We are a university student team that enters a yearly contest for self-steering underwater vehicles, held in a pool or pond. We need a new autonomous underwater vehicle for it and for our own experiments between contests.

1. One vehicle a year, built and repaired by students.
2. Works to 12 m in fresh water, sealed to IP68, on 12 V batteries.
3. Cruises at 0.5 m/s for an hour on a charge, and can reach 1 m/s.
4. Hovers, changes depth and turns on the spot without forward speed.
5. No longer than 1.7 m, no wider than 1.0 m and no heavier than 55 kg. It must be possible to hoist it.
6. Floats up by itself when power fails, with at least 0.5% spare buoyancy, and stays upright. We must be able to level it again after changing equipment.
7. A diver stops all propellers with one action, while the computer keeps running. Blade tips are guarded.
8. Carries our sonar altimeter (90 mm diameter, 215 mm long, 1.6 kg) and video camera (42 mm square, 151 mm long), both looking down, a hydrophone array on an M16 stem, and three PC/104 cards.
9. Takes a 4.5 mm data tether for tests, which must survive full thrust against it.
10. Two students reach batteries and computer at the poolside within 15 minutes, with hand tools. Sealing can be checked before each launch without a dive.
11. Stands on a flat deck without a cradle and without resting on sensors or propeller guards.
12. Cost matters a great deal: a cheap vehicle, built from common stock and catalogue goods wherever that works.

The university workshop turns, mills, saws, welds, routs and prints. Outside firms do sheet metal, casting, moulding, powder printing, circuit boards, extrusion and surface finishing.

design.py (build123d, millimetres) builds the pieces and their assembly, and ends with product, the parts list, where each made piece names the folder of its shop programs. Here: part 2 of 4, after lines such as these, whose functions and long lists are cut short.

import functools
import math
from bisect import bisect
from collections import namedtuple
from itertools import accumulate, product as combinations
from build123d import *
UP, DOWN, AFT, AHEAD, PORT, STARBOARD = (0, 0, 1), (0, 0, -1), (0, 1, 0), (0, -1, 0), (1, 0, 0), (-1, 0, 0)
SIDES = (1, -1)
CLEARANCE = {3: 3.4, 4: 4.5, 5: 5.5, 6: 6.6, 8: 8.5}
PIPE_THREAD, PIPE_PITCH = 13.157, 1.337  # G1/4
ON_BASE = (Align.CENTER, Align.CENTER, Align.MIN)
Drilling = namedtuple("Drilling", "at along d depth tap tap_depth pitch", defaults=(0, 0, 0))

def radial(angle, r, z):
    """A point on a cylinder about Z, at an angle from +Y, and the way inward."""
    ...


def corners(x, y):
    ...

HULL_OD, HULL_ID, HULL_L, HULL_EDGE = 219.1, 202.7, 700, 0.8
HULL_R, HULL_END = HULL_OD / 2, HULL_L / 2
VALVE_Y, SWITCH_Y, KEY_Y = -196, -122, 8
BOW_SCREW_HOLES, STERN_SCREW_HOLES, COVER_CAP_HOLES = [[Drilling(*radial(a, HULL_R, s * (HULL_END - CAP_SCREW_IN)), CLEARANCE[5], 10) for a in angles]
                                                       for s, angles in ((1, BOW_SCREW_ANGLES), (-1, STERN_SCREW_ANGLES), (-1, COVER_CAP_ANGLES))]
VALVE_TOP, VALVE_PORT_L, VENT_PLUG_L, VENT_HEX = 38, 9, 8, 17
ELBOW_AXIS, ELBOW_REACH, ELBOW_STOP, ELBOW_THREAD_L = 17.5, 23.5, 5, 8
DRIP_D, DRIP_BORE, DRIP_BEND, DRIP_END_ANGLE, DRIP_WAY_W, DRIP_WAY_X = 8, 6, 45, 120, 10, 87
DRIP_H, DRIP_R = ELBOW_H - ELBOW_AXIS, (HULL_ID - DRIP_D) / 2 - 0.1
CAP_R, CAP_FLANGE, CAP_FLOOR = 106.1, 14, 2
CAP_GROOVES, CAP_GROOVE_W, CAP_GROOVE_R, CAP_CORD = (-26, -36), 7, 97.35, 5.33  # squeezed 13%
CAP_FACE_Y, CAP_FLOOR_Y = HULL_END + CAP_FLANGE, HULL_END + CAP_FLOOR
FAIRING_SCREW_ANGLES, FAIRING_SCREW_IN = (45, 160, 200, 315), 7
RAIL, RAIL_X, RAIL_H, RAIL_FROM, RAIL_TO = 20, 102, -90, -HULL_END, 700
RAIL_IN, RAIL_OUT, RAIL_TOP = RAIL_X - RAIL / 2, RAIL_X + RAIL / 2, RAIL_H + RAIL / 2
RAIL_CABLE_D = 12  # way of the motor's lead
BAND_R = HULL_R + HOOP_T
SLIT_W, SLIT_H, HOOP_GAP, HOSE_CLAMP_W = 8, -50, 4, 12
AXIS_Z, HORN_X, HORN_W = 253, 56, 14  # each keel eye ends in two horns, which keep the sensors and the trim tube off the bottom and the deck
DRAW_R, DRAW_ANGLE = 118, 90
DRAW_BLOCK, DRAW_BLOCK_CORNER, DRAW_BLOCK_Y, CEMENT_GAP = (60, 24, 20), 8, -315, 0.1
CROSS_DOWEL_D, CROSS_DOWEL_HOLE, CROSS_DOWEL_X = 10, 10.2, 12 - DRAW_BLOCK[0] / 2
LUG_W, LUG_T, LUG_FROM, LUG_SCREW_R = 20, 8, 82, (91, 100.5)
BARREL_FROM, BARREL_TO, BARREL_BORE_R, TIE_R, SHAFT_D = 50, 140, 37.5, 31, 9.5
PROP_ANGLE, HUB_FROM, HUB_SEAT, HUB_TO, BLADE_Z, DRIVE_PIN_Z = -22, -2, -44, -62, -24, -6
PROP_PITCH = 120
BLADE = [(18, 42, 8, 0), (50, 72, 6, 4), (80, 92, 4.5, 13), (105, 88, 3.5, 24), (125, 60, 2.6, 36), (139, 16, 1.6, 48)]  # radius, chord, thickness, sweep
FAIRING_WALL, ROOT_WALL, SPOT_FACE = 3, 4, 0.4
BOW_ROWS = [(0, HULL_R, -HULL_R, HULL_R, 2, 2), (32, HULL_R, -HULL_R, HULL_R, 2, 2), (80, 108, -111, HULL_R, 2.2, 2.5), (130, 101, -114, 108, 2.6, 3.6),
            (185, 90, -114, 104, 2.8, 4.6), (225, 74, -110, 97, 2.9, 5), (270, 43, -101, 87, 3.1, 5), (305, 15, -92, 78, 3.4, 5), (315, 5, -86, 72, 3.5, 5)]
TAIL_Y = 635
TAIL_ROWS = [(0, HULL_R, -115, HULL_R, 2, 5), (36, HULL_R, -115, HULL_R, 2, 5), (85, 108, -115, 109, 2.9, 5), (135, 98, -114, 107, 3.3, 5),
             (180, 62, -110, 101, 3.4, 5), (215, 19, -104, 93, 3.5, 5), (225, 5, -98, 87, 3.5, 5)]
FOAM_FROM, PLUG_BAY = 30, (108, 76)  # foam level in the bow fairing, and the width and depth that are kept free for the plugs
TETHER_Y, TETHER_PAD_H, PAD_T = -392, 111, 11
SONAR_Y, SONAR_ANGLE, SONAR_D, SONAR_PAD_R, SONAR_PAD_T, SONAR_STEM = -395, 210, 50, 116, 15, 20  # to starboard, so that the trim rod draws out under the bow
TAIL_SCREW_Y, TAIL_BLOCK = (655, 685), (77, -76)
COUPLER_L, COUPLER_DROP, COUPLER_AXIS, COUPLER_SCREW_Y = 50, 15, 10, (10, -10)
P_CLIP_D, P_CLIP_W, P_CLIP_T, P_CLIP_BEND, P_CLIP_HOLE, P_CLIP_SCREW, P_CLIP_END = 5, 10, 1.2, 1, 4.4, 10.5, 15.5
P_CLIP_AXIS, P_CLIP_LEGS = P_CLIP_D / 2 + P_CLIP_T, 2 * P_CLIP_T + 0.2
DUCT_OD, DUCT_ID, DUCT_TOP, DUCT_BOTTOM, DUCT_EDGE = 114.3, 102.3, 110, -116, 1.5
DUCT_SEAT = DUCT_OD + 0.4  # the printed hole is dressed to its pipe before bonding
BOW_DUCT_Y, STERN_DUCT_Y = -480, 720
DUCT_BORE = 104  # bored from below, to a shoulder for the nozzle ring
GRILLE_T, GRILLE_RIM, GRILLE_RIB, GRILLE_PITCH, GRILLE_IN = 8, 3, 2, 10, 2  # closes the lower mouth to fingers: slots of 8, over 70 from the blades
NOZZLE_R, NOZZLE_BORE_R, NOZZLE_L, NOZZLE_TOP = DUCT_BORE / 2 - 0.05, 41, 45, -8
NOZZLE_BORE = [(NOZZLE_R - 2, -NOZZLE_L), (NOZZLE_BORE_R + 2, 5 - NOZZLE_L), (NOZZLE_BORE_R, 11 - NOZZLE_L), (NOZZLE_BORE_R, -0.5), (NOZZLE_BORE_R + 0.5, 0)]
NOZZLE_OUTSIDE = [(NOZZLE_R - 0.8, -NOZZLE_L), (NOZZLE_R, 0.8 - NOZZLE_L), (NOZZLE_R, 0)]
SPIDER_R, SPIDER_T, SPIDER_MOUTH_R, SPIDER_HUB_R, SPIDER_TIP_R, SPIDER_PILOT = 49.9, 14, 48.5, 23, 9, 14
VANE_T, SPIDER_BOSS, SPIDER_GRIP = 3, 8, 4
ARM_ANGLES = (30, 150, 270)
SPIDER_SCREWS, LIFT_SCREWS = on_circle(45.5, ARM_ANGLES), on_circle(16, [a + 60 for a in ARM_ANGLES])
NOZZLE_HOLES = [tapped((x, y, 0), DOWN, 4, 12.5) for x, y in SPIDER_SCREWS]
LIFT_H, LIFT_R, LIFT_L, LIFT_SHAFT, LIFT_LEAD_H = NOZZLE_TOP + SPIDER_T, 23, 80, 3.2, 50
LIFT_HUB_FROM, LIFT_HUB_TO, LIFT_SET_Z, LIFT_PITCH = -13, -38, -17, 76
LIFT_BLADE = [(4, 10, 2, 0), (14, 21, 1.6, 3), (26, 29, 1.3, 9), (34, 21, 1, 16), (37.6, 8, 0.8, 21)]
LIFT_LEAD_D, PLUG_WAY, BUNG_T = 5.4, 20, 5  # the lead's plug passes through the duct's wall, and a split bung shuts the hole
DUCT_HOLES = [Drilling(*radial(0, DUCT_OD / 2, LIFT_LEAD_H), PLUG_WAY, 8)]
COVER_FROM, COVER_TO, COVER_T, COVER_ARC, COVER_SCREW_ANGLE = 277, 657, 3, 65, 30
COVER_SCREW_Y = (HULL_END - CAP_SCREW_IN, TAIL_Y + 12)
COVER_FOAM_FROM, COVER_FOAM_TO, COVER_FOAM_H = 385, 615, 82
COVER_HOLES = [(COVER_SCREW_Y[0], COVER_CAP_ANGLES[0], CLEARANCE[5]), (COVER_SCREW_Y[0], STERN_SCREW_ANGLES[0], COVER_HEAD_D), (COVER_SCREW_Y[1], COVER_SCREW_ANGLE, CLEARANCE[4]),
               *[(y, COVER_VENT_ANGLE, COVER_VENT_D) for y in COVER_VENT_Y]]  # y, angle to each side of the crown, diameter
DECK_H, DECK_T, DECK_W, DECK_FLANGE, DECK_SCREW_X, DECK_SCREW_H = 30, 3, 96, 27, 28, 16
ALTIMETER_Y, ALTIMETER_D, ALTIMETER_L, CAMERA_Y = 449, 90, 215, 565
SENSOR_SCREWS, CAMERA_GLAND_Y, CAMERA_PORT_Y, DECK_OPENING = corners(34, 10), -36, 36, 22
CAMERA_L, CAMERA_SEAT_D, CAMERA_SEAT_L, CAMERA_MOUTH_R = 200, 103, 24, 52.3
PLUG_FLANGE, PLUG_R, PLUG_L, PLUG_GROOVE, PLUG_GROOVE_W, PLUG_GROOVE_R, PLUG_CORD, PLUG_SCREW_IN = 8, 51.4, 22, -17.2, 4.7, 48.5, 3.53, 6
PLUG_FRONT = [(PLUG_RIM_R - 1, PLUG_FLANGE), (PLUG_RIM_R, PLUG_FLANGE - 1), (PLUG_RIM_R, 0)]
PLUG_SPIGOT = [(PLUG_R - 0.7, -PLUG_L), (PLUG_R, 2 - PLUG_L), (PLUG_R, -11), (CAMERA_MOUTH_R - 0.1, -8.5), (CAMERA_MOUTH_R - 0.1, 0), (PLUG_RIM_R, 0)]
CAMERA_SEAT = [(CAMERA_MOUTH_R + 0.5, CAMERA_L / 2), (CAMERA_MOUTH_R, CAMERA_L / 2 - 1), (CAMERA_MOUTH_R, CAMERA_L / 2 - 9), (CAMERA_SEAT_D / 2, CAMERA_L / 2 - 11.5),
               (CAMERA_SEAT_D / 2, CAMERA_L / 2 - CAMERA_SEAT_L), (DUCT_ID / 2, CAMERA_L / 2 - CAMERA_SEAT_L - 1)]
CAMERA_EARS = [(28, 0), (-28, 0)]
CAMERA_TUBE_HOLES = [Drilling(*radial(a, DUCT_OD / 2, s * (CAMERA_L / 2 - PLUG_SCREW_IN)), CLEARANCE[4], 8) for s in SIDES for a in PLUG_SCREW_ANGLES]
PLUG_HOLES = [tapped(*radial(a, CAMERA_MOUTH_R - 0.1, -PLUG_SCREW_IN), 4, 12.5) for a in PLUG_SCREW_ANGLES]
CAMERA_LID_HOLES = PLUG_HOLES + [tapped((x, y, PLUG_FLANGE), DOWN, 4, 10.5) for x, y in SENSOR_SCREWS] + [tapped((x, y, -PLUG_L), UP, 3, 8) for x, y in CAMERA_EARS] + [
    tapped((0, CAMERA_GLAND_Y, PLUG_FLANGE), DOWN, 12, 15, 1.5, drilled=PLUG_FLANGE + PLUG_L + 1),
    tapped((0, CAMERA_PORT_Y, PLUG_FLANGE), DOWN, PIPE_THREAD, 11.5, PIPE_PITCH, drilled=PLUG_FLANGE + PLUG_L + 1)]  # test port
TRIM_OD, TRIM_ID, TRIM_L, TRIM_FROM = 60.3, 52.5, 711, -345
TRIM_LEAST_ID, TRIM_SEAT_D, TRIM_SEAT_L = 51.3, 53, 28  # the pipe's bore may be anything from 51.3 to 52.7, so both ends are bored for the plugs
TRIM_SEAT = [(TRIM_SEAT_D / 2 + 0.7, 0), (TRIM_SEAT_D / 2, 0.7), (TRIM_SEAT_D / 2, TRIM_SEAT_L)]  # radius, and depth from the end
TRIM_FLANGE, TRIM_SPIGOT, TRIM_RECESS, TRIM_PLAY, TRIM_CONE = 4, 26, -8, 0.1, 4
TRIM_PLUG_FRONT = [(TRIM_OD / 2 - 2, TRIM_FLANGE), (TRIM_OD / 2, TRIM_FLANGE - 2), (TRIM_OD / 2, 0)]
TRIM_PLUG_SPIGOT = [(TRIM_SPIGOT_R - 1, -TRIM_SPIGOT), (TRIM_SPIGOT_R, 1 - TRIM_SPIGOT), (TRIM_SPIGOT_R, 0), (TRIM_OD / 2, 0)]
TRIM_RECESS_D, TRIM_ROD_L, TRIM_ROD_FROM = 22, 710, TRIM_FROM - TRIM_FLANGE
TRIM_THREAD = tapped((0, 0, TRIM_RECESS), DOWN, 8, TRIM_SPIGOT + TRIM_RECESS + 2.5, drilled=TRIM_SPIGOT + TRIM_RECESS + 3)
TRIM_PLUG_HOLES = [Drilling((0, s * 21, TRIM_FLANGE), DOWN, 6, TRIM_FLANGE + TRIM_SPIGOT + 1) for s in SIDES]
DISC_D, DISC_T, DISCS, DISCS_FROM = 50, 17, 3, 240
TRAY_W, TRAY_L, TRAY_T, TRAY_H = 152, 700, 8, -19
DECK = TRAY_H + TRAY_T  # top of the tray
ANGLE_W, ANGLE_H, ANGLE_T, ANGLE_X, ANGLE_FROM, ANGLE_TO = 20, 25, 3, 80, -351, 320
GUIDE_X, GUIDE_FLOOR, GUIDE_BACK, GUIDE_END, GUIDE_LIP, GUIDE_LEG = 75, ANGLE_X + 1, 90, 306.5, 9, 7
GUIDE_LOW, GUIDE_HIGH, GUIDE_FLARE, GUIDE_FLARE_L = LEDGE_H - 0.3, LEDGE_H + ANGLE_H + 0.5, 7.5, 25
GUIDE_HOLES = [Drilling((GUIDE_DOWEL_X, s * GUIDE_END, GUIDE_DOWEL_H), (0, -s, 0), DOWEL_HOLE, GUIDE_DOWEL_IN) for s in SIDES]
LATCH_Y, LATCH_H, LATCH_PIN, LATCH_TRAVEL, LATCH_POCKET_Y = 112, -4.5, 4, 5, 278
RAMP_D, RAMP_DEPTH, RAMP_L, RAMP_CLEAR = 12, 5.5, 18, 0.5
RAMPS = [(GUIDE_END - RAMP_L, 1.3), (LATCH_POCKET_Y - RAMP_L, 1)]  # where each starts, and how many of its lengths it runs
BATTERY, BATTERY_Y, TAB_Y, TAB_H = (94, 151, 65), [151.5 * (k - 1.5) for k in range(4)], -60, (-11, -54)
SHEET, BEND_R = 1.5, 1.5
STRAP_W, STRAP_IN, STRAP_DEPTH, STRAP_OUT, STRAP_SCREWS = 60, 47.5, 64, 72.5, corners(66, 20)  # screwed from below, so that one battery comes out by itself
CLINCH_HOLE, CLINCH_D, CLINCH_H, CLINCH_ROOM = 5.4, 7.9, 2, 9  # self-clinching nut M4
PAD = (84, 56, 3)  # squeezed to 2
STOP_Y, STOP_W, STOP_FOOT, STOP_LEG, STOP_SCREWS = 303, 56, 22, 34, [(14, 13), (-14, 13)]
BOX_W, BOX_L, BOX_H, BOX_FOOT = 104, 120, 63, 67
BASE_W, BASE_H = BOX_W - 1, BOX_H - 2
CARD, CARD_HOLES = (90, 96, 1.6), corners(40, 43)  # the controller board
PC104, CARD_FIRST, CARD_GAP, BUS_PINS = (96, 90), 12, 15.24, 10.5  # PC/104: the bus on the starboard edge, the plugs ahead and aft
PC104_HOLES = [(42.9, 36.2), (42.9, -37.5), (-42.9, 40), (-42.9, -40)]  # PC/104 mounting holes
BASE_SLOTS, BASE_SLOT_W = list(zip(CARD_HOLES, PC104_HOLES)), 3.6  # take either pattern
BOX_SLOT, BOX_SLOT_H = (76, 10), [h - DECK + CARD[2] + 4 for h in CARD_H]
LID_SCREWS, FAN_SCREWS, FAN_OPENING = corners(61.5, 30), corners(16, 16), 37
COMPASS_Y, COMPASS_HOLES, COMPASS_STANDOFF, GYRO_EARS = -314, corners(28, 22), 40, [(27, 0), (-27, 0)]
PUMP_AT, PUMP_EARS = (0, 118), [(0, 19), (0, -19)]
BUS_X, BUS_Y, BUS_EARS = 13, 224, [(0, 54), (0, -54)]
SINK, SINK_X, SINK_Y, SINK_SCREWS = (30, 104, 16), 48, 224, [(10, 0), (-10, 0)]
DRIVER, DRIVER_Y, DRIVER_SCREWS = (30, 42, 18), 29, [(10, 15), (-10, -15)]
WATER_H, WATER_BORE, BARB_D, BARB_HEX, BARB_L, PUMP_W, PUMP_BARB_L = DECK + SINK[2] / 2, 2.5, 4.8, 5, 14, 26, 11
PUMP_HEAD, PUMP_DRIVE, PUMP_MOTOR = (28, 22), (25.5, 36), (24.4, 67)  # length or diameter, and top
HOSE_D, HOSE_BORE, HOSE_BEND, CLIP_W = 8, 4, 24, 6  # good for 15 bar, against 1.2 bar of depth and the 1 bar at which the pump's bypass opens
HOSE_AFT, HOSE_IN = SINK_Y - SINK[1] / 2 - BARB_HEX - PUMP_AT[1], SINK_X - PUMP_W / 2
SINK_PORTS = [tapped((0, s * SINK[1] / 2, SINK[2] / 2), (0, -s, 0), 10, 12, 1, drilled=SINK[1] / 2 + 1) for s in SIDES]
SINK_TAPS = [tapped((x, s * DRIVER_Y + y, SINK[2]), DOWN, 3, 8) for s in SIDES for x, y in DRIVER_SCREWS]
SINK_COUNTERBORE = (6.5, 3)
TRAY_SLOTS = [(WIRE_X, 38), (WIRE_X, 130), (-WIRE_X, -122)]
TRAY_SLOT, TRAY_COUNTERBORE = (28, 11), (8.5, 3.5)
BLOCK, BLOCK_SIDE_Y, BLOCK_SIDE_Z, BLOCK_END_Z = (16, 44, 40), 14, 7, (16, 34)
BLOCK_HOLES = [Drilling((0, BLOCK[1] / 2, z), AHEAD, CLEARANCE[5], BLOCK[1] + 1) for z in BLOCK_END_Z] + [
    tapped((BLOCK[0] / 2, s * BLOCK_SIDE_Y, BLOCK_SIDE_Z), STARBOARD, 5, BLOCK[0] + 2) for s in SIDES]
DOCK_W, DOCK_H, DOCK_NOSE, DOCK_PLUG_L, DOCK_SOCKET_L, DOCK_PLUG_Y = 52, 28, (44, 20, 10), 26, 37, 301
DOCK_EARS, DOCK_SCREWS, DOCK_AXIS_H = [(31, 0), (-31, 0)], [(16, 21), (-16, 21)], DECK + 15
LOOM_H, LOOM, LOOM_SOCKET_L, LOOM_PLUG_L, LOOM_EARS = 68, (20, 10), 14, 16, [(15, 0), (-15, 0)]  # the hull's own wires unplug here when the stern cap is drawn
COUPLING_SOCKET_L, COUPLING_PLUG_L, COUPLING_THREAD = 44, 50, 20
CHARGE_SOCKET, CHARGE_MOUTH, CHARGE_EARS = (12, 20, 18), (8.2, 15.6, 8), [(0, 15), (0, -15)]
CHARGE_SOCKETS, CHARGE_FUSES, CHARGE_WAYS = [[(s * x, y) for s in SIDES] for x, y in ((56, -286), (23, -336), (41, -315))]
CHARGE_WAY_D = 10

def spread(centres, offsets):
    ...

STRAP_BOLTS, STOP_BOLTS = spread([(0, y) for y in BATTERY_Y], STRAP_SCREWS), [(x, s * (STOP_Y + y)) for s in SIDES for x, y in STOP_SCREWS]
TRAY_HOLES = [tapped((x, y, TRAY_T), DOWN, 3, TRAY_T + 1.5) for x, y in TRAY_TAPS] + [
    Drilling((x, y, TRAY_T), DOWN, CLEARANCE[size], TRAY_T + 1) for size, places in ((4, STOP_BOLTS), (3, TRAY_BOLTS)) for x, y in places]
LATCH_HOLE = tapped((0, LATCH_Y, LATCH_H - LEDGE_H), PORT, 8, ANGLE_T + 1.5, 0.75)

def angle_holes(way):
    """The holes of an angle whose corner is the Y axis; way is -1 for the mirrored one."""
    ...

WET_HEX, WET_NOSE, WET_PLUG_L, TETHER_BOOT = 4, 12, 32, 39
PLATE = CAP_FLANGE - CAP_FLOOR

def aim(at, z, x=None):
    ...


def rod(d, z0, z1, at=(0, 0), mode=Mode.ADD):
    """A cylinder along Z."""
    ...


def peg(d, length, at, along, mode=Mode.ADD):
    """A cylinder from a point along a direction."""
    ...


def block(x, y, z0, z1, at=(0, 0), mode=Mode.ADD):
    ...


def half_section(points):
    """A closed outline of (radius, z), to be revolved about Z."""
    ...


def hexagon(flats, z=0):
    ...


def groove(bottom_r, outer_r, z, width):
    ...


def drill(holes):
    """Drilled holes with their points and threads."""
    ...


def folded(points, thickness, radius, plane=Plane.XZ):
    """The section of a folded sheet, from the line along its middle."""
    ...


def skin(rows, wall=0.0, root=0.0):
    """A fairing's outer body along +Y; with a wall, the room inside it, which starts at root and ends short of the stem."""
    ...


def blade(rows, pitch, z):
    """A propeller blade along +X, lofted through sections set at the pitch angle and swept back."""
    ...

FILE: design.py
def make_magnet_arc(inner, outer, length):
    with BuildPart() as magnet:
        revolve(half_section([(inner, 0), (outer, 0), (outer, length), (inner, length)]).rotate(Axis.Z, -65), Axis.Z, 130)
    return magnet.part


def make_motor_armature():
    with BuildPart() as armature:
        revolve(half_section([(0, HUB_SEAT - 14), (4, HUB_SEAT - 14), (4, HUB_SEAT + 1), (SHAFT_D / 2, HUB_SEAT + 1), (SHAFT_D / 2, 32), (8, 32), (8, 34), (SHAFT_D / 2, 34), (SHAFT_D / 2, 46), (18, 48), (24, 54), (24, 62),
                              (27.5, 62), (27.5, 128), (24, 128), (24, 136), (18, 144), (13, 146), (13, 170), (5.5, 170), (5.5, 180), (4, 180), (4, 187), (0, 187)]), Axis.Z)
        with Locations((0, 0, 62)), PolarLocations(27.5, 12):
            Box(7, 2.5, 66, align=ON_BASE, mode=Mode.SUBTRACT)
        peg(3, 20, (-10, 0, DRIVE_PIN_Z), PORT, Mode.SUBTRACT)
    return armature.part


def make_motor_brush():
    with BuildPart() as brush:
        block(16, 12, 152, 180, (24, 0))
        block(6, 8, 154, 166, (16, 0))
    return brush.part


def make_tie_bolt():
    with BuildPart() as bolt:
        rod(5, 5, 189)
        extrude(hexagon(7, 1), 4)
    return bolt.part


def make_ring(bore, outside, length):
    """A bush, washer or bearing ring on z = 0."""
    with BuildPart() as ring:
        rod(outside, 0, length)
        rod(bore, 0, length, mode=Mode.SUBTRACT)
    return ring.part


def make_lip_seal(shaft, outside, width):
    with BuildPart() as seal:
        r, lip = outside / 2, shaft / 2 - 0.06 * (outside - shaft)  # the lip is drawn free, inside the shaft's face
        revolve(half_section([(shaft / 2 + 0.6, 0), (r, 0), (r, width), (r - 1, width), (r - 1, 1), (lip + 2, 1), (lip + 1.5, width - 1), (lip, width - 1), (lip, width - 1.8)]), Axis.Z)
    return seal.part


def make_side_propeller():
    with BuildPart() as propeller:
        revolve(half_section([(0, HUB_FROM), (33, HUB_FROM), (32, -24), (27, HUB_SEAT), (20, HUB_TO + 3), (17, HUB_TO), (0, HUB_TO)]), Axis.Z)
        with PolarLocations(0, 2):
            add(blade(BLADE, PROP_PITCH, BLADE_Z))
        rod(SHAFT_D + 0.1, HUB_FROM, HUB_SEAT, mode=Mode.SUBTRACT)
        rod(26, HUB_SEAT, HUB_TO, mode=Mode.SUBTRACT)
        block(26, 3.05, HUB_FROM, DRIVE_PIN_Z - 1.5, mode=Mode.SUBTRACT)
    return propeller.part


# ---------------------------------------------------------------- fairings and lift thrusters


def make_bow_fairing():
    with BuildPart() as fairing:
        add(skin(tuple(BOW_ROWS)))
        add(skin(tuple(BOW_ROWS), FAIRING_WALL, -1), mode=Mode.SUBTRACT)
        for d, thickness, y, angle, r in ((28, PAD_T, TETHER_Y, 0, TETHER_PAD_H), (SONAR_D, SONAR_PAD_T, SONAR_Y, -SONAR_ANGLE, SONAR_PAD_R)):
            (x, h, _), (dx, dh, _) = radial(angle, r, 0)
            peg(d, thickness, (x, -y - HULL_END, h), (dx, 0, dh))
            peg(16.7, thickness, (x, -y - HULL_END, h), (dx, 0, dh), Mode.SUBTRACT)
        rod(DUCT_SEAT, -130, 130, (0, -BOW_DUCT_Y - HULL_END), Mode.SUBTRACT)
        with Locations([Rot(0, s * DRAW_ANGLE, 0) * Pos(0, 0, HULL_R) for s in SIDES]):  # notches for the draw lugs
            Box(LUG_W + 1, 2 * (CAP_FLANGE + LUG_T) + 1, 20, mode=Mode.SUBTRACT)
        for angle, d, y in [(a, CLEARANCE[4], FAIRING_SCREW_IN) for a in FAIRING_SCREW_ANGLES] + [(14, 7, 32), (-14, 7, 32), (180, 7, 24), (180, 7, 56)]:  # screws; vents and drains
            (x, h, _), (dx, dh, _) = radial(angle, HULL_R + 5, 0)
            peg(d, 12, (x, y, h), (dx, 0, dh), Mode.SUBTRACT)
            if d == CLEARANCE[4]:
                peg(9, 5 + SPOT_FACE, (x, y, h), (dx, 0, dh), Mode.SUBTRACT)
    return fairing.part


def make_bow_foam():
    with BuildPart() as foam:
        add(skin(tuple(BOW_ROWS), FAIRING_WALL + 0.1, -1))
        split(bisect_by=Plane((0, FOAM_FROM, 0), z_dir=AFT))
        block(PLUG_BAY[0], 2 * PLUG_BAY[1], -130, 130, mode=Mode.SUBTRACT)
        (x, h, _), (dx, dh, _) = radial(-SONAR_ANGLE, SONAR_PAD_R, 0)
        peg(SONAR_D + 1, 60, (x, -SONAR_Y - HULL_END, h), (dx, 0, dh), Mode.SUBTRACT)
        rod(DUCT_OD + 0.1, -130, 130, (0, -BOW_DUCT_Y - HULL_END), Mode.SUBTRACT)
    return foam.part


def tail_inserts():
    """Where the tail fairing's inserts sit: mouth, way in and thread."""
    rails = [((s * RAIL_IN, y - TAIL_Y, RAIL_H), (-s, 0, 0), 5) for s in SIDES for y in TAIL_SCREW_Y]
    deck = [((s * DECK_SCREW_X, 0, DECK_SCREW_H), AFT, 4) for s in SIDES]
    cover = [((x, COVER_SCREW_Y[1] - TAIL_Y, h), (dx, 0, dh), 4) for (x, h, _), (dx, dh, _) in (radial(s * COVER_SCREW_ANGLE, HULL_R - 0.1, 0) for s in SIDES)]
    return rails + deck + cover


def tail_room(gap):
    """The hollow of the tail fairing, round its corner blocks and bosses."""
    with BuildPart() as room:
        add(skin(tuple(TAIL_ROWS), FAIRING_WALL + gap, ROOT_WALL + gap))
        for s in SIDES:
            block(60 + 2 * gap, 2 * (RAIL_TO - TAIL_Y + 5 + gap), -130, TAIL_BLOCK[1] + gap, (s * (TAIL_BLOCK[0] + 30), 0), Mode.SUBTRACT)
        for at, along, size in tail_inserts()[4:]:
            peg(13 + 2 * gap, 12 + gap, at, along, Mode.SUBTRACT)
    return room.part


def make_tail_fairing():
    with BuildPart() as fairing:
        add(skin(tuple(TAIL_ROWS)))
        add(tail_room(0), mode=Mode.SUBTRACT)
        for s in SIDES:  # rebates for the rails
            block(40, 2 * (RAIL_TO - TAIL_Y + 1), -130, RAIL_TOP, (s * (RAIL_IN + 20), 0), Mode.SUBTRACT)
        rod(DUCT_SEAT, -130, 130, (0, STERN_DUCT_Y - TAIL_Y), Mode.SUBTRACT)
        for at, along, size in tail_inserts():
            peg(size + 1, 2 * size + 2.5, Vector(at) - Vector(along), along, Mode.SUBTRACT)
        for d, h in ((PLUG_WAY, LIFT_LEAD_H), (22, -50)):  # cable way; pouring hole
            peg(d, ROOT_WALL, (0, 0, h), AFT, Mode.SUBTRACT)
    return fairing.part


def make_tail_foam():
    with BuildPart() as foam:
        add(tail_room(0.1))
        rod(DUCT_OD + 0.1, -130, 130, (0, STERN_DUCT_Y - TAIL_Y), Mode.SUBTRACT)
        peg(PLUG_WAY, 40, (0, 0, LIFT_LEAD_H), AFT, Mode.SUBTRACT)
    return foam.part


def make_duct():
    with BuildPart() as duct:
        rod(DUCT_OD, DUCT_BOTTOM, DUCT_TOP)
        Hole(DUCT_ID / 2)
        rod(DUCT_BORE, DUCT_BOTTOM, NOZZLE_TOP, mode=Mode.SUBTRACT)
        rims = duct.edges().filter_by(GeomType.CIRCLE).group_by(Axis.Z)
        chamfer(rims[0] + rims[-1], DUCT_EDGE)
        drill(DUCT_HOLES)
    return duct.part


def make_nozzle_ring():
    with BuildPart() as ring:
        revolve(half_section(NOZZLE_BORE + NOZZLE_OUTSIDE[::-1]), Axis.Z)
        drill(NOZZLE_HOLES)
    return ring.part


def make_duct_grille():
    with BuildPart() as grille:
        with BuildSketch():
            with Locations([(0, k * GRILLE_PITCH) for k in range(-4, 5)]):
                Rectangle(2 * NOZZLE_R, GRILLE_RIB)
            Rectangle(GRILLE_RIB, 2 * NOZZLE_R)
            Circle(NOZZLE_R - GRILLE_RIM / 2, mode=Mode.INTERSECT)
        extrude(amount=GRILLE_T)
        add(make_ring(2 * (NOZZLE_R - GRILLE_RIM), 2 * NOZZLE_R, GRILLE_T))
    return grille.part


def make_lift_bracket():
    with BuildPart() as bracket:
        with BuildSketch(Plane.XZ):
            with BuildLine():
                bell = TangentArc((NOZZLE_BORE_R, 0), (SPIDER_MOUTH_R, SPIDER_T), tangent=(0, 1))
                Polyline(bell @ 1, (SPIDER_R, SPIDER_T), (SPIDER_R, 0), bell @ 0)
            make_face()
        revolve(axis=Axis.Z)
        revolve(half_section([(0, 0), (SPIDER_TIP_R, 0), (SPIDER_HUB_R, SPIDER_T - 2), (SPIDER_HUB_R, SPIDER_T), (0, SPIDER_T)]), Axis.Z)
        with BuildSketch():
            for angle in ARM_ANGLES:
                Rectangle(math.hypot(*SPIDER_SCREWS[0]), VANE_T, rotation=angle, align=(Align.MIN, Align.CENTER))
            with Locations(SPIDER_SCREWS):
                Circle(SPIDER_BOSS / 2)
        extrude(amount=SPIDER_T)
        Hole(SPIDER_PILOT / 2 + 0.2)
        with Locations(SPIDER_SCREWS):
            Hole(CLEARANCE[4] / 2)
        with Locations(at_height(LIFT_SCREWS, 0, DOWN)):
            CounterBoreHole(CLEARANCE[3] / 2, 3.25, SPIDER_T - SPIDER_GRIP)
    return bracket.part


def make_lift_motor_case():
    with BuildPart() as case:
        rod(2 * LIFT_R, 0, LIFT_L)
        fillet(case.faces().sort_by(Axis.Z)[-1].edges(), 12)
        rod(SPIDER_PILOT, -4, 0)
        peg(10, LIFT_R + 2, (0, 0, LIFT_LEAD_H - LIFT_H), AFT)
        revolve(half_section([(0, -4), (5, -4), (5, 0), (LIFT_SHAFT / 2 + 0.02, 0), (LIFT_SHAFT / 2 + 0.02, 10), (18, 10), (18, 64), (LIFT_SHAFT / 2 + 0.02, 64), (LIFT_SHAFT / 2 + 0.02, 71), (0, 71)]), Axis.Z, mode=Mode.SUBTRACT)
        for at in LIFT_SCREWS:
            rod(3, 0, 8, at, Mode.SUBTRACT)
    return case.part


def make_lift_motor_armature():
    with BuildPart() as armature:
        r = LIFT_SHAFT / 2
        revolve(half_section([(0, LIFT_HUB_TO + 4), (r, LIFT_HUB_TO + 4), (r, 10), (3.5, 10), (3.5, 13), (10, 15), (10, 20), (11.5, 20), (11.5, 46), (10, 46), (10, 51), (4, 53), (4, 63.9), (r, 63.9), (r, 70), (0, 70)]), Axis.Z)
        block(2, 4, LIFT_HUB_TO, LIFT_HUB_FROM, (r + 0.6, 0), Mode.SUBTRACT)  # flat for the set screw
    return armature.part


def make_lift_propeller():
    with BuildPart() as propeller:
        revolve(half_section([(0, LIFT_HUB_FROM), (6, LIFT_HUB_FROM), (6, LIFT_HUB_TO + 2), (3, LIFT_HUB_TO - 3), (0, LIFT_HUB_TO - 4)]), Axis.Z)
        with PolarLocations(0, 3, 60):
            add(blade(LIFT_BLADE, LIFT_PITCH, LIFT_HUB_TO + 10))
        rod(LIFT_SHAFT + 0.03, LIFT_HUB_FROM, LIFT_HUB_TO + 4, mode=Mode.SUBTRACT)
        peg(3, 8, (0, 0, LIFT_SET_Z), PORT, Mode.SUBTRACT)
    return propeller.part


# ---------------------------------------------------------------- sensor bay and trim


def make_stern_cover():
    with BuildPart() as cover:
        length = COVER_TO - COVER_FROM
        revolve(half_section([(HULL_R, 0), (HULL_R + COVER_T, 0), (HULL_R + COVER_T, length), (HULL_R, length)]).rotate(Axis.Z, 90 - COVER_ARC), Axis.Z, 2 * COVER_ARC)
        drill([Drilling(*radial(s * angle, HULL_R + COVER_T, y - COVER_FROM), d, 5) for s in SIDES for y, angle, d in COVER_HOLES])
    return cover.part


def make_cover_foam():
    with BuildPart() as foam:
        rod(HULL_OD - 0.1, 0, COVER_FOAM_TO - COVER_FOAM_FROM)
        split(bisect_by=Plane((0, COVER_FOAM_H, 0), z_dir=AFT))
    return foam.part


def deck_holes():
    """Diameter, x and y of the holes in the deck's top."""
    return [(CLEARANCE[4], x, y) for x, y in spread([(0, ALTIMETER_Y), (0, CAMERA_Y)], SENSOR_SCREWS)] + [(DECK_OPENING, 0, y) for y in (ALTIMETER_Y, CAMERA_Y + CAMERA_GLAND_Y, CAMERA_Y + CAMERA_PORT_Y)]


def make_sensor_deck():
    with BuildPart() as deck:
        half, length = DECK_T / 2, TAIL_Y - CAP_FACE_Y
        extrude(folded([(half, DECK_T - DECK_FLANGE), (half, half), (length - half, half), (length - half, DECK_T - DECK_FLANGE)], DECK_T, DECK_T, Plane.YZ), DECK_W / 2, both=True)
        for d, x, y in deck_holes():
            rod(d, 0, DECK_T, (x, y - CAP_FACE_Y), Mode.SUBTRACT)
        for s in SIDES:
            peg(CLEARANCE[4], length, (s * DECK_SCREW_X, 0, DECK_SCREW_H - DECK_H), AFT, Mode.SUBTRACT)
    return deck.part


def make_camera_tube():
    with BuildPart() as tube:
        end = [(DUCT_OD / 2, CAMERA_L / 2), *CAMERA_SEAT]
        revolve(half_section(end + [(r, -z) for r, z in reversed(end)]), Axis.Z)
        drill(CAMERA_TUBE_HOLES)
    return tube.part


def make_camera_plug(holes):
    with BuildPart() as plug:
        revolve(half_section([(0, PLUG_FLANGE), *PLUG_FRONT, *PLUG_SPIGOT[-2::-1], (0, -PLUG_L)]), Axis.Z)
        groove(PLUG_GROOVE_R, PLUG_R, PLUG_GROOVE, PLUG_GROOVE_W)
        drill(holes)
    return plug.part


def make_camera_lid():
    return make_camera_plug(CAMERA_LID_HOLES)


def make_camera_window():
    return make_camera_plug(PLUG_HOLES)


def make_camera():
    with BuildPart() as camera:
        block(42, 42, 0, -115)
        fillet(camera.edges().filter_by(Axis.Z), 5)
        revolve(half_section([(0, -115), (14, -115), (14, -122), (17, -122), (17, -151), (14, -151), (13, -148), (0, -149)]), Axis.Z)
        ears(CAMERA_EARS, -3, 0)
    return camera.part


def make_altimeter():
    with BuildPart() as altimeter:
        rod(ALTIMETER_D, 0, -ALTIMETER_L)
        fillet(altimeter.faces().sort_by(Axis.Z)[0].edges(), 6)
        for z in (-20, 35 - ALTIMETER_L):  # seams of the end cap and the transducer
            groove(ALTIMETER_D / 2 - 0.6, ALTIMETER_D / 2, z, 1)
        rod(15, 0, 16)
        for at in SENSOR_SCREWS:
            rod(4, 0, -11, at, Mode.SUBTRACT)
    return altimeter.part


def make_hydrophone_array():
    with BuildPart() as array:
        rod(SONAR_D, 0, -12)
        for at in corners(13, 13):
            rod(12, -12, -34, at)
        fillet(array.edges().group_by(Axis.Z)[0], 5)
        rod(16, 0, SONAR_STEM)
    return array.part


def make_trim_tube():
    with BuildPart() as tube:
        end = [(TRIM_OD / 2, 0), *TRIM_SEAT, (TRIM_ID / 2, TRIM_SEAT_L)]
        revolve(half_section(end + [(r, TRIM_L - z) for r, z in reversed(end)]), Axis.Z)
    return tube.part


def make_trim_plug():
    with BuildPart() as plug:
        revolve(half_section([(0, TRIM_FLANGE), *TRIM_PLUG_FRONT, *TRIM_PLUG_SPIGOT[-2::-1], (0, -TRIM_SPIGOT)]), Axis.Z)
        rod(TRIM_RECESS_D, TRIM_RECESS, TRIM_FLANGE, mode=Mode.SUBTRACT)
        with Locations((0, 0, -TRIM_SPIGOT)):  # leads the rod in
            Cone(TRIM_THREAD.tap / 2 + TRIM_CONE, TRIM_THREAD.tap / 2, TRIM_CONE, align=ON_BASE, mode=Mode.SUBTRACT)
        drill([TRIM_THREAD, *TRIM_PLUG_HOLES])
    return plug.part


def make_trim_disc():
    return make_ring(CLEARANCE[8], DISC_D, DISC_T)


# ---------------------------------------------------------------- tray and electronics


def guide_flanks(beyond=0):
    """The lower and the upper flank of the rail's slot as (y, h), flared at both ends."""
    half = [(GUIDE_END - GUIDE_FLARE_L, 0), (GUIDE_END + beyond, GUIDE_FLARE * (1 + beyond / GUIDE_FLARE_L))]
    stations = [(-y, flare) for y, flare in half[::-1]] + half
    return [(y, GUIDE_LOW - flare) for y, flare in stations], [(y, GUIDE_HIGH + flare) for y, flare in stations]

def make_tray_rail():
    lower, upper = guide_flanks()
    with BuildPart() as rail:
        with BuildSketch(Plane.XZ):
            height, middle = GUIDE_HIGH - GUIDE_LOW + 2 * GUIDE_LIP, (GUIDE_HIGH + GUIDE_LOW) / 2
            with Locations((GUIDE_X, middle)):
                Rectangle(40, height, align=(Align.MIN, Align.CENTER))
            Circle(HULL_ID / 2 - 0.05, mode=Mode.INTERSECT)
            with Locations((GUIDE_BACK, middle)):
                Rectangle(40, height - 2 * GUIDE_LEG, align=(Align.MIN, Align.CENTER), mode=Mode.SUBTRACT)
        extrude(amount=GUIDE_END, both=True)
        with BuildSketch(Plane.YZ.offset(GUIDE_X)):
            Polygon(*lower, *upper[::-1], align=None)
        extrude(amount=GUIDE_FLOOR - GUIDE_X, mode=Mode.SUBTRACT)
        for s in SIDES:
            peg(RAMP_D, LATCH_TRAVEL + 1, (GUIDE_FLOOR, s * LATCH_POCKET_Y, LATCH_H), PORT, Mode.SUBTRACT)
            for start, run in RAMPS:
                peg(RAMP_D, run * math.hypot(RAMP_L, RAMP_DEPTH), (GUIDE_FLOOR - RAMP_CLEAR - RAMP_D / 2, s * start, LATCH_H), (RAMP_DEPTH, s * RAMP_L, 0), Mode.SUBTRACT)
        block(2 * (HULL_R - DRIP_WAY_X), DRIP_WAY_W, -HULL_R, HULL_R, (HULL_R, VALVE_Y), Mode.SUBTRACT)  # way of the drip tube
        drill(GUIDE_HOLES)
    return rail.part


def angle_bar():
    """An angle with its corner on the Y axis; its tail is sawn at 45 degrees, to find the rail."""
    with BuildPart() as bar:
        with BuildSketch(Plane.XZ.offset(-ANGLE_FROM)):
            Rectangle(ANGLE_W, ANGLE_T, align=(Align.MIN, Align.MIN))
            Rectangle(ANGLE_T, ANGLE_H, align=(Align.MIN, Align.MIN))
        extrude(amount=ANGLE_FROM - ANGLE_TO - 2 * ANGLE_W)
        split(bisect_by=Plane((0, ANGLE_TO, 0), z_dir=(1, -1, 0)))
    return bar.part


def make_starboard_angle():
    with BuildPart() as angle:
        add(angle_bar())
        drill([*angle_holes(1), LATCH_HOLE])
    return angle.part


def make_port_angle():
    with BuildPart() as angle:
        add(angle_bar())
        mirror(about=Plane.XZ, mode=Mode.REPLACE)
        drill(angle_holes(-1))
    return angle.part


def make_latch_body():
    with BuildPart() as body:
        rod(LATCH_HOLE.tap, -ANGLE_T, 0)
        extrude(hexagon(10), 9)
        Hole(LATCH_PIN / 2 + 0.03)
    return body.part


def make_latch_pin():
    with BuildPart() as pin:
        rod(LATCH_PIN, -ANGLE_T - LATCH_TRAVEL, 9)
        chamfer(pin.edges().group_by(Axis.Z)[0], 0.6)
        revolve(half_section([(0, 9), (4.5, 9), (3.5, 14), (6, 18), (6, 20), (4.5, 21), (0, 21)]), Axis.Z)
    return pin.part


def tray_outline():
    with BuildSketch() as outline:
        RectangleRounded(TRAY_W, TRAY_L, 8)
        with Locations(TRAY_SLOTS):
            SlotOverall(*TRAY_SLOT, rotation=90, mode=Mode.SUBTRACT)
        with Locations(STRAP_BOLTS):
            Circle(CLINCH_ROOM / 2, mode=Mode.SUBTRACT)
        with Locations(CHARGE_WAYS):
            Circle(CHARGE_WAY_D / 2, mode=Mode.SUBTRACT)
    return outline.sketch


def make_tray():
    with BuildPart() as tray:
        extrude(tray_outline(), TRAY_T)
        with Locations([(x, y, TRAY_T) for x, y in STOP_BOLTS]):
            Hole(TRAY_COUNTERBORE[0] / 2, TRAY_COUNTERBORE[1])
        drill(TRAY_HOLES)
    return tray.part


def make_tray_block():
    with BuildPart() as tray_block:
        block(*BLOCK[:2], 0, BLOCK[2])
        drill(BLOCK_HOLES)
    return tray_block.part


def hat(inside, height, outside):
    """The middle line of a hat section whose feet lie on z = 0; a negative height hangs it."""
    foot, top, wall = math.copysign(SHEET / 2, height), height + math.copysign(SHEET / 2, height), inside + SHEET / 2
    return [(-outside, foot), (-wall, foot), (-wall, top), (wall, top), (wall, foot), (outside, foot)]


def make_battery_strap():
    with BuildPart() as strap:
        extrude(folded(hat(STRAP_IN, -STRAP_DEPTH, STRAP_OUT), SHEET, BEND_R), STRAP_W / 2, both=True)
        with Locations(STRAP_SCREWS):
            Hole(CLEARANCE[4] / 2)
    return strap.part


def make_battery_stop():
    with BuildPart() as stop:
        extrude(folded([(SHEET / 2, -STOP_LEG), (SHEET / 2, -SHEET / 2), (STOP_FOOT, -SHEET / 2)], SHEET, BEND_R, Plane.YZ), STOP_W / 2, both=True)
        with Locations(STOP_SCREWS):
            Hole(CLEARANCE[4] / 2)
    return stop.part


def make_battery_pad():
    with BuildPart() as pad:
        with BuildSketch():
            RectangleRounded(*PAD[:2], 4)
        extrude(amount=PAD[2])
    return pad.part


def base_slots():
    with BuildSketch() as slots:
        for start, end in BASE_SLOTS:
            SlotCenterPoint((Vector(start) + Vector(end)) / 2, end, BASE_SLOT_W)
    return slots.sketch


def make_box_base():
    with BuildPart() as base:
        end = BOX_L / 2 - SHEET / 2
        extrude(folded([(-end, BASE_H), (-end, SHEET / 2), (end, SHEET / 2), (end, BASE_H)], SHEET, BEND_R, Plane.YZ), BASE_W / 2, both=True)
        extrude(base_slots(), SHEET, mode=Mode.SUBTRACT)
        with BuildSketch(Plane.XZ):
            with Locations([(0, h) for h in BOX_SLOT_H]):
                SlotOverall(*BOX_SLOT)
        extrude(amount=BOX_L, both=True, mode=Mode.SUBTRACT)
    return base.part


def make_box_lid():
    with BuildPart() as lid:
        extrude(folded(hat(BOX_W / 2, BOX_H, BOX_FOOT), SHEET, BEND_R), BOX_L / 2, both=True)
        with Locations(LID_SCREWS + FAN_SCREWS):
            Hole(CLEARANCE[3] / 2)
        Hole(FAN_OPENING / 2)
    return lid.part


def make_heat_sink():
    with BuildPart() as sink:
        block(*SINK[:2], 0, SINK[2])
        with Locations([(x, y, SINK[2]) for x, y in SINK_SCREWS]):
            CounterBoreHole(CLEARANCE[3] / 2, SINK_COUNTERBORE[0] / 2, SINK_COUNTERBORE[1])
        for hole in SINK_PORTS + SINK_TAPS:
            drill([hole])
    return sink.part


def make_controller_board():
    with BuildPart() as board:
        block(*CARD[:2], 0, CARD[2])
        with Locations(CARD_HOLES):
            Hole(1.6)
    return board.part


def make_card(chips):
    """A bought PC/104 card: chips as (length, width, height, x, y), sockets on both ends, and the stack-through bus, its two headers as one"""
    with BuildPart() as card:
        block(*PC104, 0, CARD[2])
        with Locations(PC104_HOLES):
            Hole(1.6)
        bus = (-39, 0)
        for length, width, height, x, y in [*chips, *[(65, 8, 8, 0, s * (PC104[1] / 2 - 4)) for s in SIDES], (10, 66, 11, *bus)]:
            block(length, width, CARD[2], CARD[2] + height, (x, y))
        block(7.6, 63, -BUS_PINS, 0, bus)
        block(7.7, 63.1, CARD[2] + 4, CARD[2] + 11, bus, Mode.SUBTRACT)
    return card.part


def ears(places, z0=0, z1=2):
    """Mounting ears of a bought unit, for M3 screws."""
    for x, y in places:
        block(*((abs(x) + 4, 9) if x else (9, abs(y) + 4)), z0, z1, ((x + math.copysign(4, x)) / 2, 0) if x else (0, (y + math.copysign(4, y)) / 2))
        rod(CLEARANCE[3], z0, z1, (x, y), Mode.SUBTRACT)


def make_unit(length, width, height, places):
    """A bought unit in a plain case."""
    with BuildPart() as unit:
        block(length, width, 0, height)
        fillet(unit.edges().filter_by(Axis.Z), 3)
        chamfer(unit.faces().sort_by(Axis.Z)[-1].edges(), 1)
        ears(places)
    return unit.part


def make_charge_socket():
    with BuildPart() as socket:
        top = CHARGE_SOCKET[2]
        add(make_unit(*CHARGE_SOCKET, CHARGE_EARS))
        with BuildSketch(Plane.XY.offset(top)) as mouth:
            Rectangle(*CHARGE_MOUTH[:2])
            chamfer(mouth.vertices().group_by(Axis.Y)[0], 2.5)  # the key
        extrude(amount=-CHARGE_MOUTH[2], mode=Mode.SUBTRACT)
        for s in SIDES:  # shrouded female contacts
            rod(5.5, top - CHARGE_MOUTH[2], top - 1, (0, s * 3.6))
            rod(3.5, top - CHARGE_MOUTH[2], top, (0, s * 3.6), Mode.SUBTRACT)
    return socket.part


def make_battery():
    with BuildPart() as battery:
        block(*BATTERY[:2], 0, -BATTERY[2])
        fillet(battery.edges().filter_by(Axis.Y), 2)
        for h in TAB_H:  # 6.3 mm tabs
            block(8, 6.3, h - 0.4, h + 0.4, (BATTERY[0] / 2 + 4, TAB_Y))
    return battery.part


def make_bus_bar(studs, fused=False):
    with BuildPart() as bus:
        block(16, 98, 0, 9)
        ears(BUS_EARS)
        for y in studs:
            rod(8, 9, 14, (0, y))
        for y in studs[1:] if fused else ():
            block(11, 4, 9, 18, (0, y - studs.step / 2))
    return bus.part


def make_speed_controller():
    with BuildPart() as driver:
        block(*DRIVER[:2], 0, DRIVER[2])
        fillet(driver.edges().filter_by(Axis.Z), 2)
        with Locations(DRIVER_SCREWS):
            Hole(CLEARANCE[3] / 2)
    return driver.part


def barbs(start, length):
    """The outline of a tail for the cooling hose: a plain neck, then three barbs."""
    neck, pitch, r = start + 0.2 * length, 0.8 * length / 3, HOSE_BORE / 2
    return [(r, start), (r, neck), *[p for k in range(3) for p in ((BARB_D / 2, neck + k * pitch), (r - 0.1, neck + (k + 1) * pitch))]]


def make_pump():
    with BuildPart() as pump:
        block(PUMP_W, PUMP_HEAD[0], 0, PUMP_HEAD[1])
        fillet(pump.edges().filter_by(Axis.Z), 3)
        for d, top in (PUMP_DRIVE, PUMP_MOTOR):
            rod(d, PUMP_HEAD[1], top)
        port, end = (0, 0, WATER_H - DECK), PUMP_W / 2 + PUMP_BARB_L
        for s in SIDES:
            revolve(aim(port, (s, 0, 0)) * half_section([(0, PUMP_W / 2), *barbs(PUMP_W / 2, PUMP_BARB_L), (0, end)]), Axis(port, PORT))
            peg(WATER_BORE, end, port, (s, 0, 0), Mode.SUBTRACT)
        ears(PUMP_EARS)
    return pump.part


def make_cooling_hose():
    with BuildPart() as hose:
        with BuildLine() as way:
            FilletPolyline((0, HOSE_AFT), (0, 0), (-HOSE_IN, 0), radius=HOSE_BEND)
        with BuildSketch(Plane.XZ.offset(-HOSE_AFT)):
            Circle(HOSE_D / 2)
            Circle(HOSE_BORE / 2, mode=Mode.SUBTRACT)
        sweep(path=way.line)
    return hose.part


def make_hose_clip():
    with BuildPart() as clip:
        rod(HOSE_D + 1.2, -CLIP_W / 2, CLIP_W / 2)
        block(4, 5, -CLIP_W / 2, CLIP_W / 2, (HOSE_D / 2 + 1.5, 0))
        Hole(HOSE_D / 2 - 0.2)
    return clip.part


def make_strainer():
    with BuildPart() as strainer:
        extrude(hexagon(14), 8)
        revolve(half_section([(0, 8), (6.5, 8), (6.5, 18), (5, 20), (0, 20)]), Axis.Z)
        rod(10, 0, 18, mode=Mode.SUBTRACT)
        with Locations((0, 0, 13.5)), PolarLocations(6, 12):
            Box(3, 0.8, 7, mode=Mode.SUBTRACT)
    return strainer.part


def make_loom_socket():
    with BuildPart() as socket:
        block(*LOOM, 0, LOOM_SOCKET_L)
        block(LOOM[0] - 4, LOOM[1] - 4, LOOM_SOCKET_L - 8, LOOM_SOCKET_L, mode=Mode.SUBTRACT)
        ears(LOOM_EARS)
    return socket.part


def make_loom_plug():
    with BuildPart() as plug:
        block(*LOOM, 0, LOOM_PLUG_L)
        block(LOOM[0] - 4.1, LOOM[1] - 4.1, -8, 0)
    return plug.part


def make_dock_plug():
    with BuildPart() as plug:
        block(DOCK_W, DOCK_PLUG_L, 0, DOCK_H)
        with Locations(aim((0, DOCK_PLUG_L / 2, DOCK_AXIS_H - DECK), AFT, PORT)):
            Box(*DOCK_NOSE, align=ON_BASE)
        chamfer(plug.faces().sort_by(Axis.Y)[-1].edges(), 2)
        ears(DOCK_EARS)
    return plug.part


def make_dock_socket():
    with BuildPart() as socket:
        block(DOCK_W, DOCK_H, 0, DOCK_SOCKET_L)
        block(DOCK_W - 8, 14, 0, 2, (0, 19))
        with Locations(DOCK_SCREWS):
            Hole(CLEARANCE[3] / 2)
        block(DOCK_NOSE[0] + 0.2, DOCK_NOSE[1] + 0.2, DOCK_SOCKET_L - DOCK_NOSE[2], DOCK_SOCKET_L, mode=Mode.SUBTRACT)
    return socket.part


def make_coupling_socket():
    with BuildPart() as socket:
        add(make_fitting(10, COUPLING_THREAD, 14, 5, [(6.8, 5), (6.8, COUPLING_SOCKET_L)], 4))
        rod(8.05, COUPLING_SOCKET_L - 20, COUPLING_SOCKET_L, mode=Mode.SUBTRACT)
    return socket.part


def make_coupling_plug():
    return make_fitting(10, 10, 14, 5, [(6, 5), (6, COUPLING_PLUG_L - 20), (4, COUPLING_PLUG_L - 20), (4, COUPLING_PLUG_L - 2), (3, COUPLING_PLUG_L)], 4)


def make_slot_grommet():
    with BuildPart() as grommet:
        for more, z0, z1, mode in ((3, 0, 1, Mode.ADD), (-0.1, -3, 0, Mode.ADD), (-2, -3, 1, Mode.SUBTRACT)):
            with BuildSketch(Plane.XY.offset(z0)):
                SlotOverall(BOX_SLOT[0] + more, BOX_SLOT[1] + more)
            extrude(amount=z1 - z0, mode=mode)
    return grommet.part


def make_rail_grommet():
    with BuildPart() as grommet:
        rod(16, 0, 1.5)
        rod(RAIL_CABLE_D - 0.1, -10, 0)
        Hole(4.6)
    return grommet.part


def make_compass():
    with BuildPart() as compass:
        block(64, 52, 0, 1.6)
        with Locations(COMPASS_HOLES):
            Hole(1.6)
        rod(14, 1.6, 12, (0, -6))
        block(24, 6, 1.6, 8, (0, 23))
        for s in SIDES:
            block(5, 16, 1.6, 6.6, (s * 18, -4))
    return compass.part


def make_fan():
    with BuildPart() as fan:
        block(40, 40, 0, 10)
        fillet(fan.edges().filter_by(Axis.Z), 3)
        Hole(FAN_OPENING / 2)
        with Locations(FAN_SCREWS):
            Hole(1.75)
        rod(21, 0, 9)
        block(39, 3, 0, 1.5)
        with Locations((0, 0, 5.5)), PolarLocations(13.5, 7):
            Box(8, 9, 0.8, rotation=(35, 0, 0))
    return fan.part


def make_bore_unit(width, length, height):
    """A small bought part that is bonded into the hull's bore, drawn at the top of it."""
    with BuildPart() as unit:
        block(width, length, HULL_ID / 2 - height, HULL_ID / 2)
        peg(HULL_ID - 0.1, length, (0, -length / 2, 0), AFT, Mode.INTERSECT)
    return unit.part


# ---------------------------------------------------------------- fittings and standard parts


def make_fitting(thread, thread_l, flats, hex_h, top, bore=0):
    """A part that screws into a port: its thread below z = 0, a hexagon, and a turned top of (radius, z)."""
    with BuildPart() as fitting:
        rod(thread, -thread_l, 0)
        revolve(half_section([(0, 0), (top[0][0], 0), *top, (0, top[-1][1])]), Axis.Z)
        extrude(hexagon(flats), hex_h)
        if bore:
            Hole(bore / 2)
    return fitting.part


def make_gland(thread, flats, height, cable):
    with BuildPart() as gland:
        add(make_fitting(thread, PLATE, flats, 5, [(thread / 2 - 0.3, 7), (flats / 2 - 0.3, 7), (flats / 2 - 0.3, height - 4), (flats / 2 - 2.5, height)]))
        extrude(hexagon(flats, 7), height - 12)
        Hole(cable / 2)
    return gland.part


def make_valve_body():
    with BuildPart() as body:
        add(make_fitting(PIPE_THREAD, 14, VENT_HEX, 6, [(8, 9), (10, 13), (10, 27), (8.4, 31), (8.4, VALVE_TOP)]))
        extrude(hexagon(VENT_HEX, 31), 6)
        peg(12, 15, (0, 0, 20), AHEAD)
        peg(6.05, 12, (0, -15, 20), AFT, Mode.SUBTRACT)
        rod(8, -14, VALVE_TOP, mode=Mode.SUBTRACT)
        rod(PIPE_THREAD, VALVE_TOP - VALVE_PORT_L, VALVE_TOP, mode=Mode.SUBTRACT)
        with Locations((0, 0, 20)):
            Sphere(7.02, mode=Mode.SUBTRACT)
    return body.part


def make_valve_lever():
    with BuildPart() as lever:
        with BuildSketch(Plane.XZ.offset(15)):
            with Locations((10, 20)):
                SlotOverall(32, 10)
        extrude(amount=2)
        peg(6, 15, (0, -5, 20), AHEAD)
        with Locations((0, 0, 20)):  # the ball, drawn shut
            Sphere(7)
        peg(8, 16, (-8, 0, 20), PORT, Mode.SUBTRACT)
        block(56, 2, 15, 25, (44, -16))
        peg(4, 2, (64, -15, 20), AHEAD, Mode.SUBTRACT)  # keys the moulded grip
    return lever.part


def make_valve_grip():
    with BuildPart() as grip:
        block(50, 6, 13.5, 26.5, (51, -16))
        fillet(grip.edges().filter_by(Axis.X), 2.5)
        add(make_valve_lever(), mode=Mode.SUBTRACT)
    return grip.part


def make_vent_plug():
    with BuildPart() as plug:
        r = PIPE_THREAD / 2
        revolve(half_section([(0, -VENT_PLUG_L), (r - 1, -VENT_PLUG_L), (r, 1 - VENT_PLUG_L), (r, 0), (VENT_HEX / 2, 0), (VENT_HEX / 2, 2.5), (VENT_HEX / 2 - 0.5, 3), (0, 3)]), Axis.Z)
        extrude(hexagon(6, 3), -6, mode=Mode.SUBTRACT)
    return plug.part


def make_vent_elbow():
    with BuildPart() as elbow:
        corner = (0, 0, ELBOW_AXIS)
        extrude(hexagon(VENT_HEX), ELBOW_THREAD_L + 2)
        rod(15, 0, ELBOW_AXIS + 7.5)
        fillet(elbow.edges().group_by(Axis.Z)[-1], 3)
        peg(13, ELBOW_REACH - 2.5, corner, PORT)
        peg(11, ELBOW_REACH, corner, PORT)
        rod(PIPE_THREAD, 0, ELBOW_THREAD_L, mode=Mode.SUBTRACT)
        rod(7, 0, ELBOW_AXIS + 3.5, mode=Mode.SUBTRACT)
        peg(DRIP_BORE, ELBOW_REACH, corner, PORT, Mode.SUBTRACT)
        peg(DRIP_D - 0.1, ELBOW_REACH, (ELBOW_STOP, 0, ELBOW_AXIS), PORT, Mode.SUBTRACT)
    return elbow.part


def make_drip_tube():
    with BuildPart() as tube:
        turn = math.acos((DRIP_H - DRIP_BEND) / (DRIP_R - DRIP_BEND))  # from the crown to where it meets the wall
        with BuildLine() as way:
            level = Line((ELBOW_STOP, DRIP_H), ((DRIP_R - DRIP_BEND) * math.sin(turn), DRIP_H))
            bend = JernArc(level @ 1, level % 1, DRIP_BEND, -math.degrees(turn))
            JernArc(bend @ 1, bend % 1, DRIP_R, math.degrees(turn) - DRIP_END_ANGLE)
        with BuildSketch(Plane(level @ 0, z_dir=PORT)):
            Circle(DRIP_D / 2)
            Circle(DRIP_BORE / 2, mode=Mode.SUBTRACT)
        sweep(path=way.line)
    return tube.part


def make_switch_knob():
    with BuildPart() as knob:
        rod(24, 7, 26)
        fillet(knob.faces().sort_by(Axis.Z)[-1].edges(), 3)
        with PolarLocations(13.5, 8):
            Hole(3)
        rod(9.05, 7, 20, mode=Mode.SUBTRACT)
    return knob.part


def make_wet_socket(thread, thread_l, flats, nose):
    return make_fitting(thread, thread_l, flats, WET_HEX, [(nose / 2, WET_HEX), (nose / 2, WET_NOSE)])


def make_tether_socket():
    with BuildPart() as socket:
        add(make_wet_socket(16, 15, 18, 12))
        revolve(half_section([(0, -15), (7, -15), (7, 10 - TETHER_BOOT), (3.5, -TETHER_BOOT), (0, -TETHER_BOOT)]), Axis.Z)  # moulded over its terminals
    return socket.part


def make_wet_plug(nose):
    with BuildPart() as plug:
        r = nose / 2
        revolve(half_section([(0, WET_HEX), (r + 2.5, WET_HEX), (r + 2.5, 15), (r + 1, 16), (r + 1, 24), (r - 2, WET_PLUG_L), (0, WET_PLUG_L)]), Axis.Z)
        rod(nose, WET_HEX, WET_NOSE, mode=Mode.SUBTRACT)
    return plug.part


def make_tether_coupler():
    with BuildPart() as coupler:
        peg(16, COUPLER_L, (0, -COUPLER_L / 2, COUPLER_AXIS), AFT)
        block(8, 32, 0, 4)
        block(22, 32, 0, 2, (11, 0))
        for y in COUPLER_SCREW_Y:
            rod(CLEARANCE[4], 0, 2, (COUPLER_DROP, y), Mode.SUBTRACT)
    return coupler.part


def make_tether_clip():
    loop, bend, upper = P_CLIP_AXIS - P_CLIP_T / 2, P_CLIP_BEND + P_CLIP_T / 2, P_CLIP_LEGS - P_CLIP_T / 2  # to the middle of the band
    fall = math.degrees(math.asin((P_CLIP_AXIS - upper - bend) / (loop + bend)))
    knee = (loop + bend) * math.cos(math.radians(fall))
    with BuildPart() as clip:
        with BuildLine(Plane.XZ) as path:
            Line((P_CLIP_END, P_CLIP_T / 2), (0, P_CLIP_T / 2))
            CenterArc((0, P_CLIP_AXIS), loop, -90, -270 - fall)
            CenterArc((knee, upper + bend), bend, 180 - fall, 90 + fall)
            Line((knee, upper), (P_CLIP_END, upper))
        with BuildSketch(Plane((P_CLIP_END, 0, P_CLIP_T / 2), x_dir=AFT, z_dir=STARBOARD)):
            Rectangle(P_CLIP_W, P_CLIP_T)
        sweep(path=path.line)
        rod(P_CLIP_HOLE, 0, P_CLIP_LEGS, (P_CLIP_SCREW, 0), Mode.SUBTRACT)
        fillet(clip.edges().filter_by(Axis.Z).group_by(Axis.X)[-1], 0.4 * P_CLIP_W)
    return clip.part


def make_hose_clamp():
    with BuildPart() as clamp:
        add(make_ring(2 * BAND_R, 2 * BAND_R + 1.4, HOSE_CLAMP_W))
        block(10, 20, 0, HOSE_CLAMP_W, (BAND_R + 5.2, 0))
        peg(6, 20, (BAND_R + 5.5, -10, HOSE_CLAMP_W / 2), AFT, Mode.SUBTRACT)
    return clamp.part


def make_clamp_worm():
    with BuildPart() as worm:
        rod(6, -20, 0)
        extrude(hexagon(7), 6)
    return worm.part


def make_eye_bolt():
    with BuildPart() as bolt:
        revolve(half_section([(0, -13), (4, -13), (4, 0), (10, 0), (10, 2.7), (2.2, 6), (0, 6)]), Axis.Z)
        with Locations(Location((0, 0, 18), (90, 0, 0))):
            Torus(14, 4)
    return bolt.part


def make_screw(kind, d, length):
    """ISO 4762 cap, ISO 7380 button or ISO 4026 set screw."""
    head_r, r = {3: 2.75, 4: 3.5, 5: 4.25, 6: 5}[d], d / 2
    head = {"cap": [(r, 0), (head_r, 0), (head_r, 0.9 * d), (head_r - 0.1 * d, d)], "button": [(r, 0), (0.95 * d, 0), (0.95 * d, 0.08 * d), (0.76 * d, 0.35 * d), (0.4 * d, 0.55 * d)], "set": [(r, 0)]}[kind]
    with BuildPart() as screw:
        revolve(half_section([(0, -length), (0.39 * d, -length), (r, 0.11 * d - length), *head, (0, head[-1][1])]), Axis.Z)
        extrude(hexagon({"cap": 0.8, "set": 0.5}.get(kind, 0.62) * d, head[-1][1]), -0.4 * d, mode=Mode.SUBTRACT)
    return screw.part


def make_hex_bolt(d, length, flats, head):
    """ISO 4017."""
    with BuildPart() as bolt:
        rod(d, -length, 0)
        chamfer(bolt.edges().group_by(Axis.Z)[0], 0.1 * d)
        extrude(hexagon(flats), head)
    return bolt.part


def make_cross_dowel():
    with BuildPart() as dowel:
        rod(CROSS_DOWEL_D, 0, DRAW_BLOCK[2])
        chamfer(dowel.edges().filter_by(GeomType.CIRCLE), 0.5)
        peg(6, 2 * CROSS_DOWEL_D, (-CROSS_DOWEL_D, 0, DRAW_BLOCK[2] / 2), PORT, Mode.SUBTRACT)
        block(2 * CROSS_DOWEL_D, 1.5, DRAW_BLOCK[2] - 1.5, DRAW_BLOCK[2], mode=Mode.SUBTRACT)
    return dowel.part


def make_clinch_nut():
    with BuildPart() as nut:
        rod(CLINCH_D, 0, CLINCH_H)
        rod(CLINCH_HOLE, -0.9, 0)
        Hole(2)
    return nut.part


def make_nut(d, flats, height, collar=0):
    with BuildPart() as nut:
        extrude(hexagon(flats), height)
        if collar:
            rod(0.92 * flats, height, height + collar)
        Hole(d / 2)
    return nut.part


def make_standoff(length, stud=6):
    with BuildPart() as standoff:
        extrude(hexagon(5.5), length)
        rod(3, -stud, 0)
        rod(3, length - 6.5, length, mode=Mode.SUBTRACT)
    return standoff.part


def make_pin(d, length):
    with BuildPart() as pin:
        rod(d, 0, length)
    return pin.part


def make_o_ring(bore, cord):
    with BuildPart() as ring:
        Torus((bore + cord) / 2, cord / 2)
    return ring.part


def make_insert(d):
    with BuildPart() as insert:
        rod(d + 1, -2 * d, 0)
        Hole(d / 2)
    return insert.part


# ---------------------------------------------------------------- places, in hull coordinates


def heads(place, holes, lift=0):
    """Where the heads of the screws in these holes of a placed piece bear."""
    return [place * aim(Vector(h.at) - Vector(h.along) * lift, -Vector(h.along)) for h in holes]


def at_height(places, h, way=UP):
    return [aim((x, y, h), way, PORT) for x, y in places]


def mounted(places, *offsets):
    return [place * offset for place in places for offset in offsets]


def stood(places, piece):
    """Copies of a piece in the product's frame."""
    return [Pos(0, 0, AXIS_Z) * place * piece for place in places]


HULL = aim((0, 0, 0), AHEAD, PORT)
BOW_CAP, STERN_CAP = aim((0, -HULL_END, 0), AHEAD, PORT), aim((0, HULL_END, 0), AFT, STARBOARD)
CAP_RINGS = mounted([BOW_CAP, STERN_CAP], *[Pos(0, 0, z + CAP_GROOVE_W / 2) for z in CAP_GROOVES])
CAP_SCREWS = heads(HULL, BOW_SCREW_HOLES + STERN_SCREW_HOLES)
COVER_CAP_SCREWS = heads(HULL, COVER_CAP_HOLES, COVER_T)
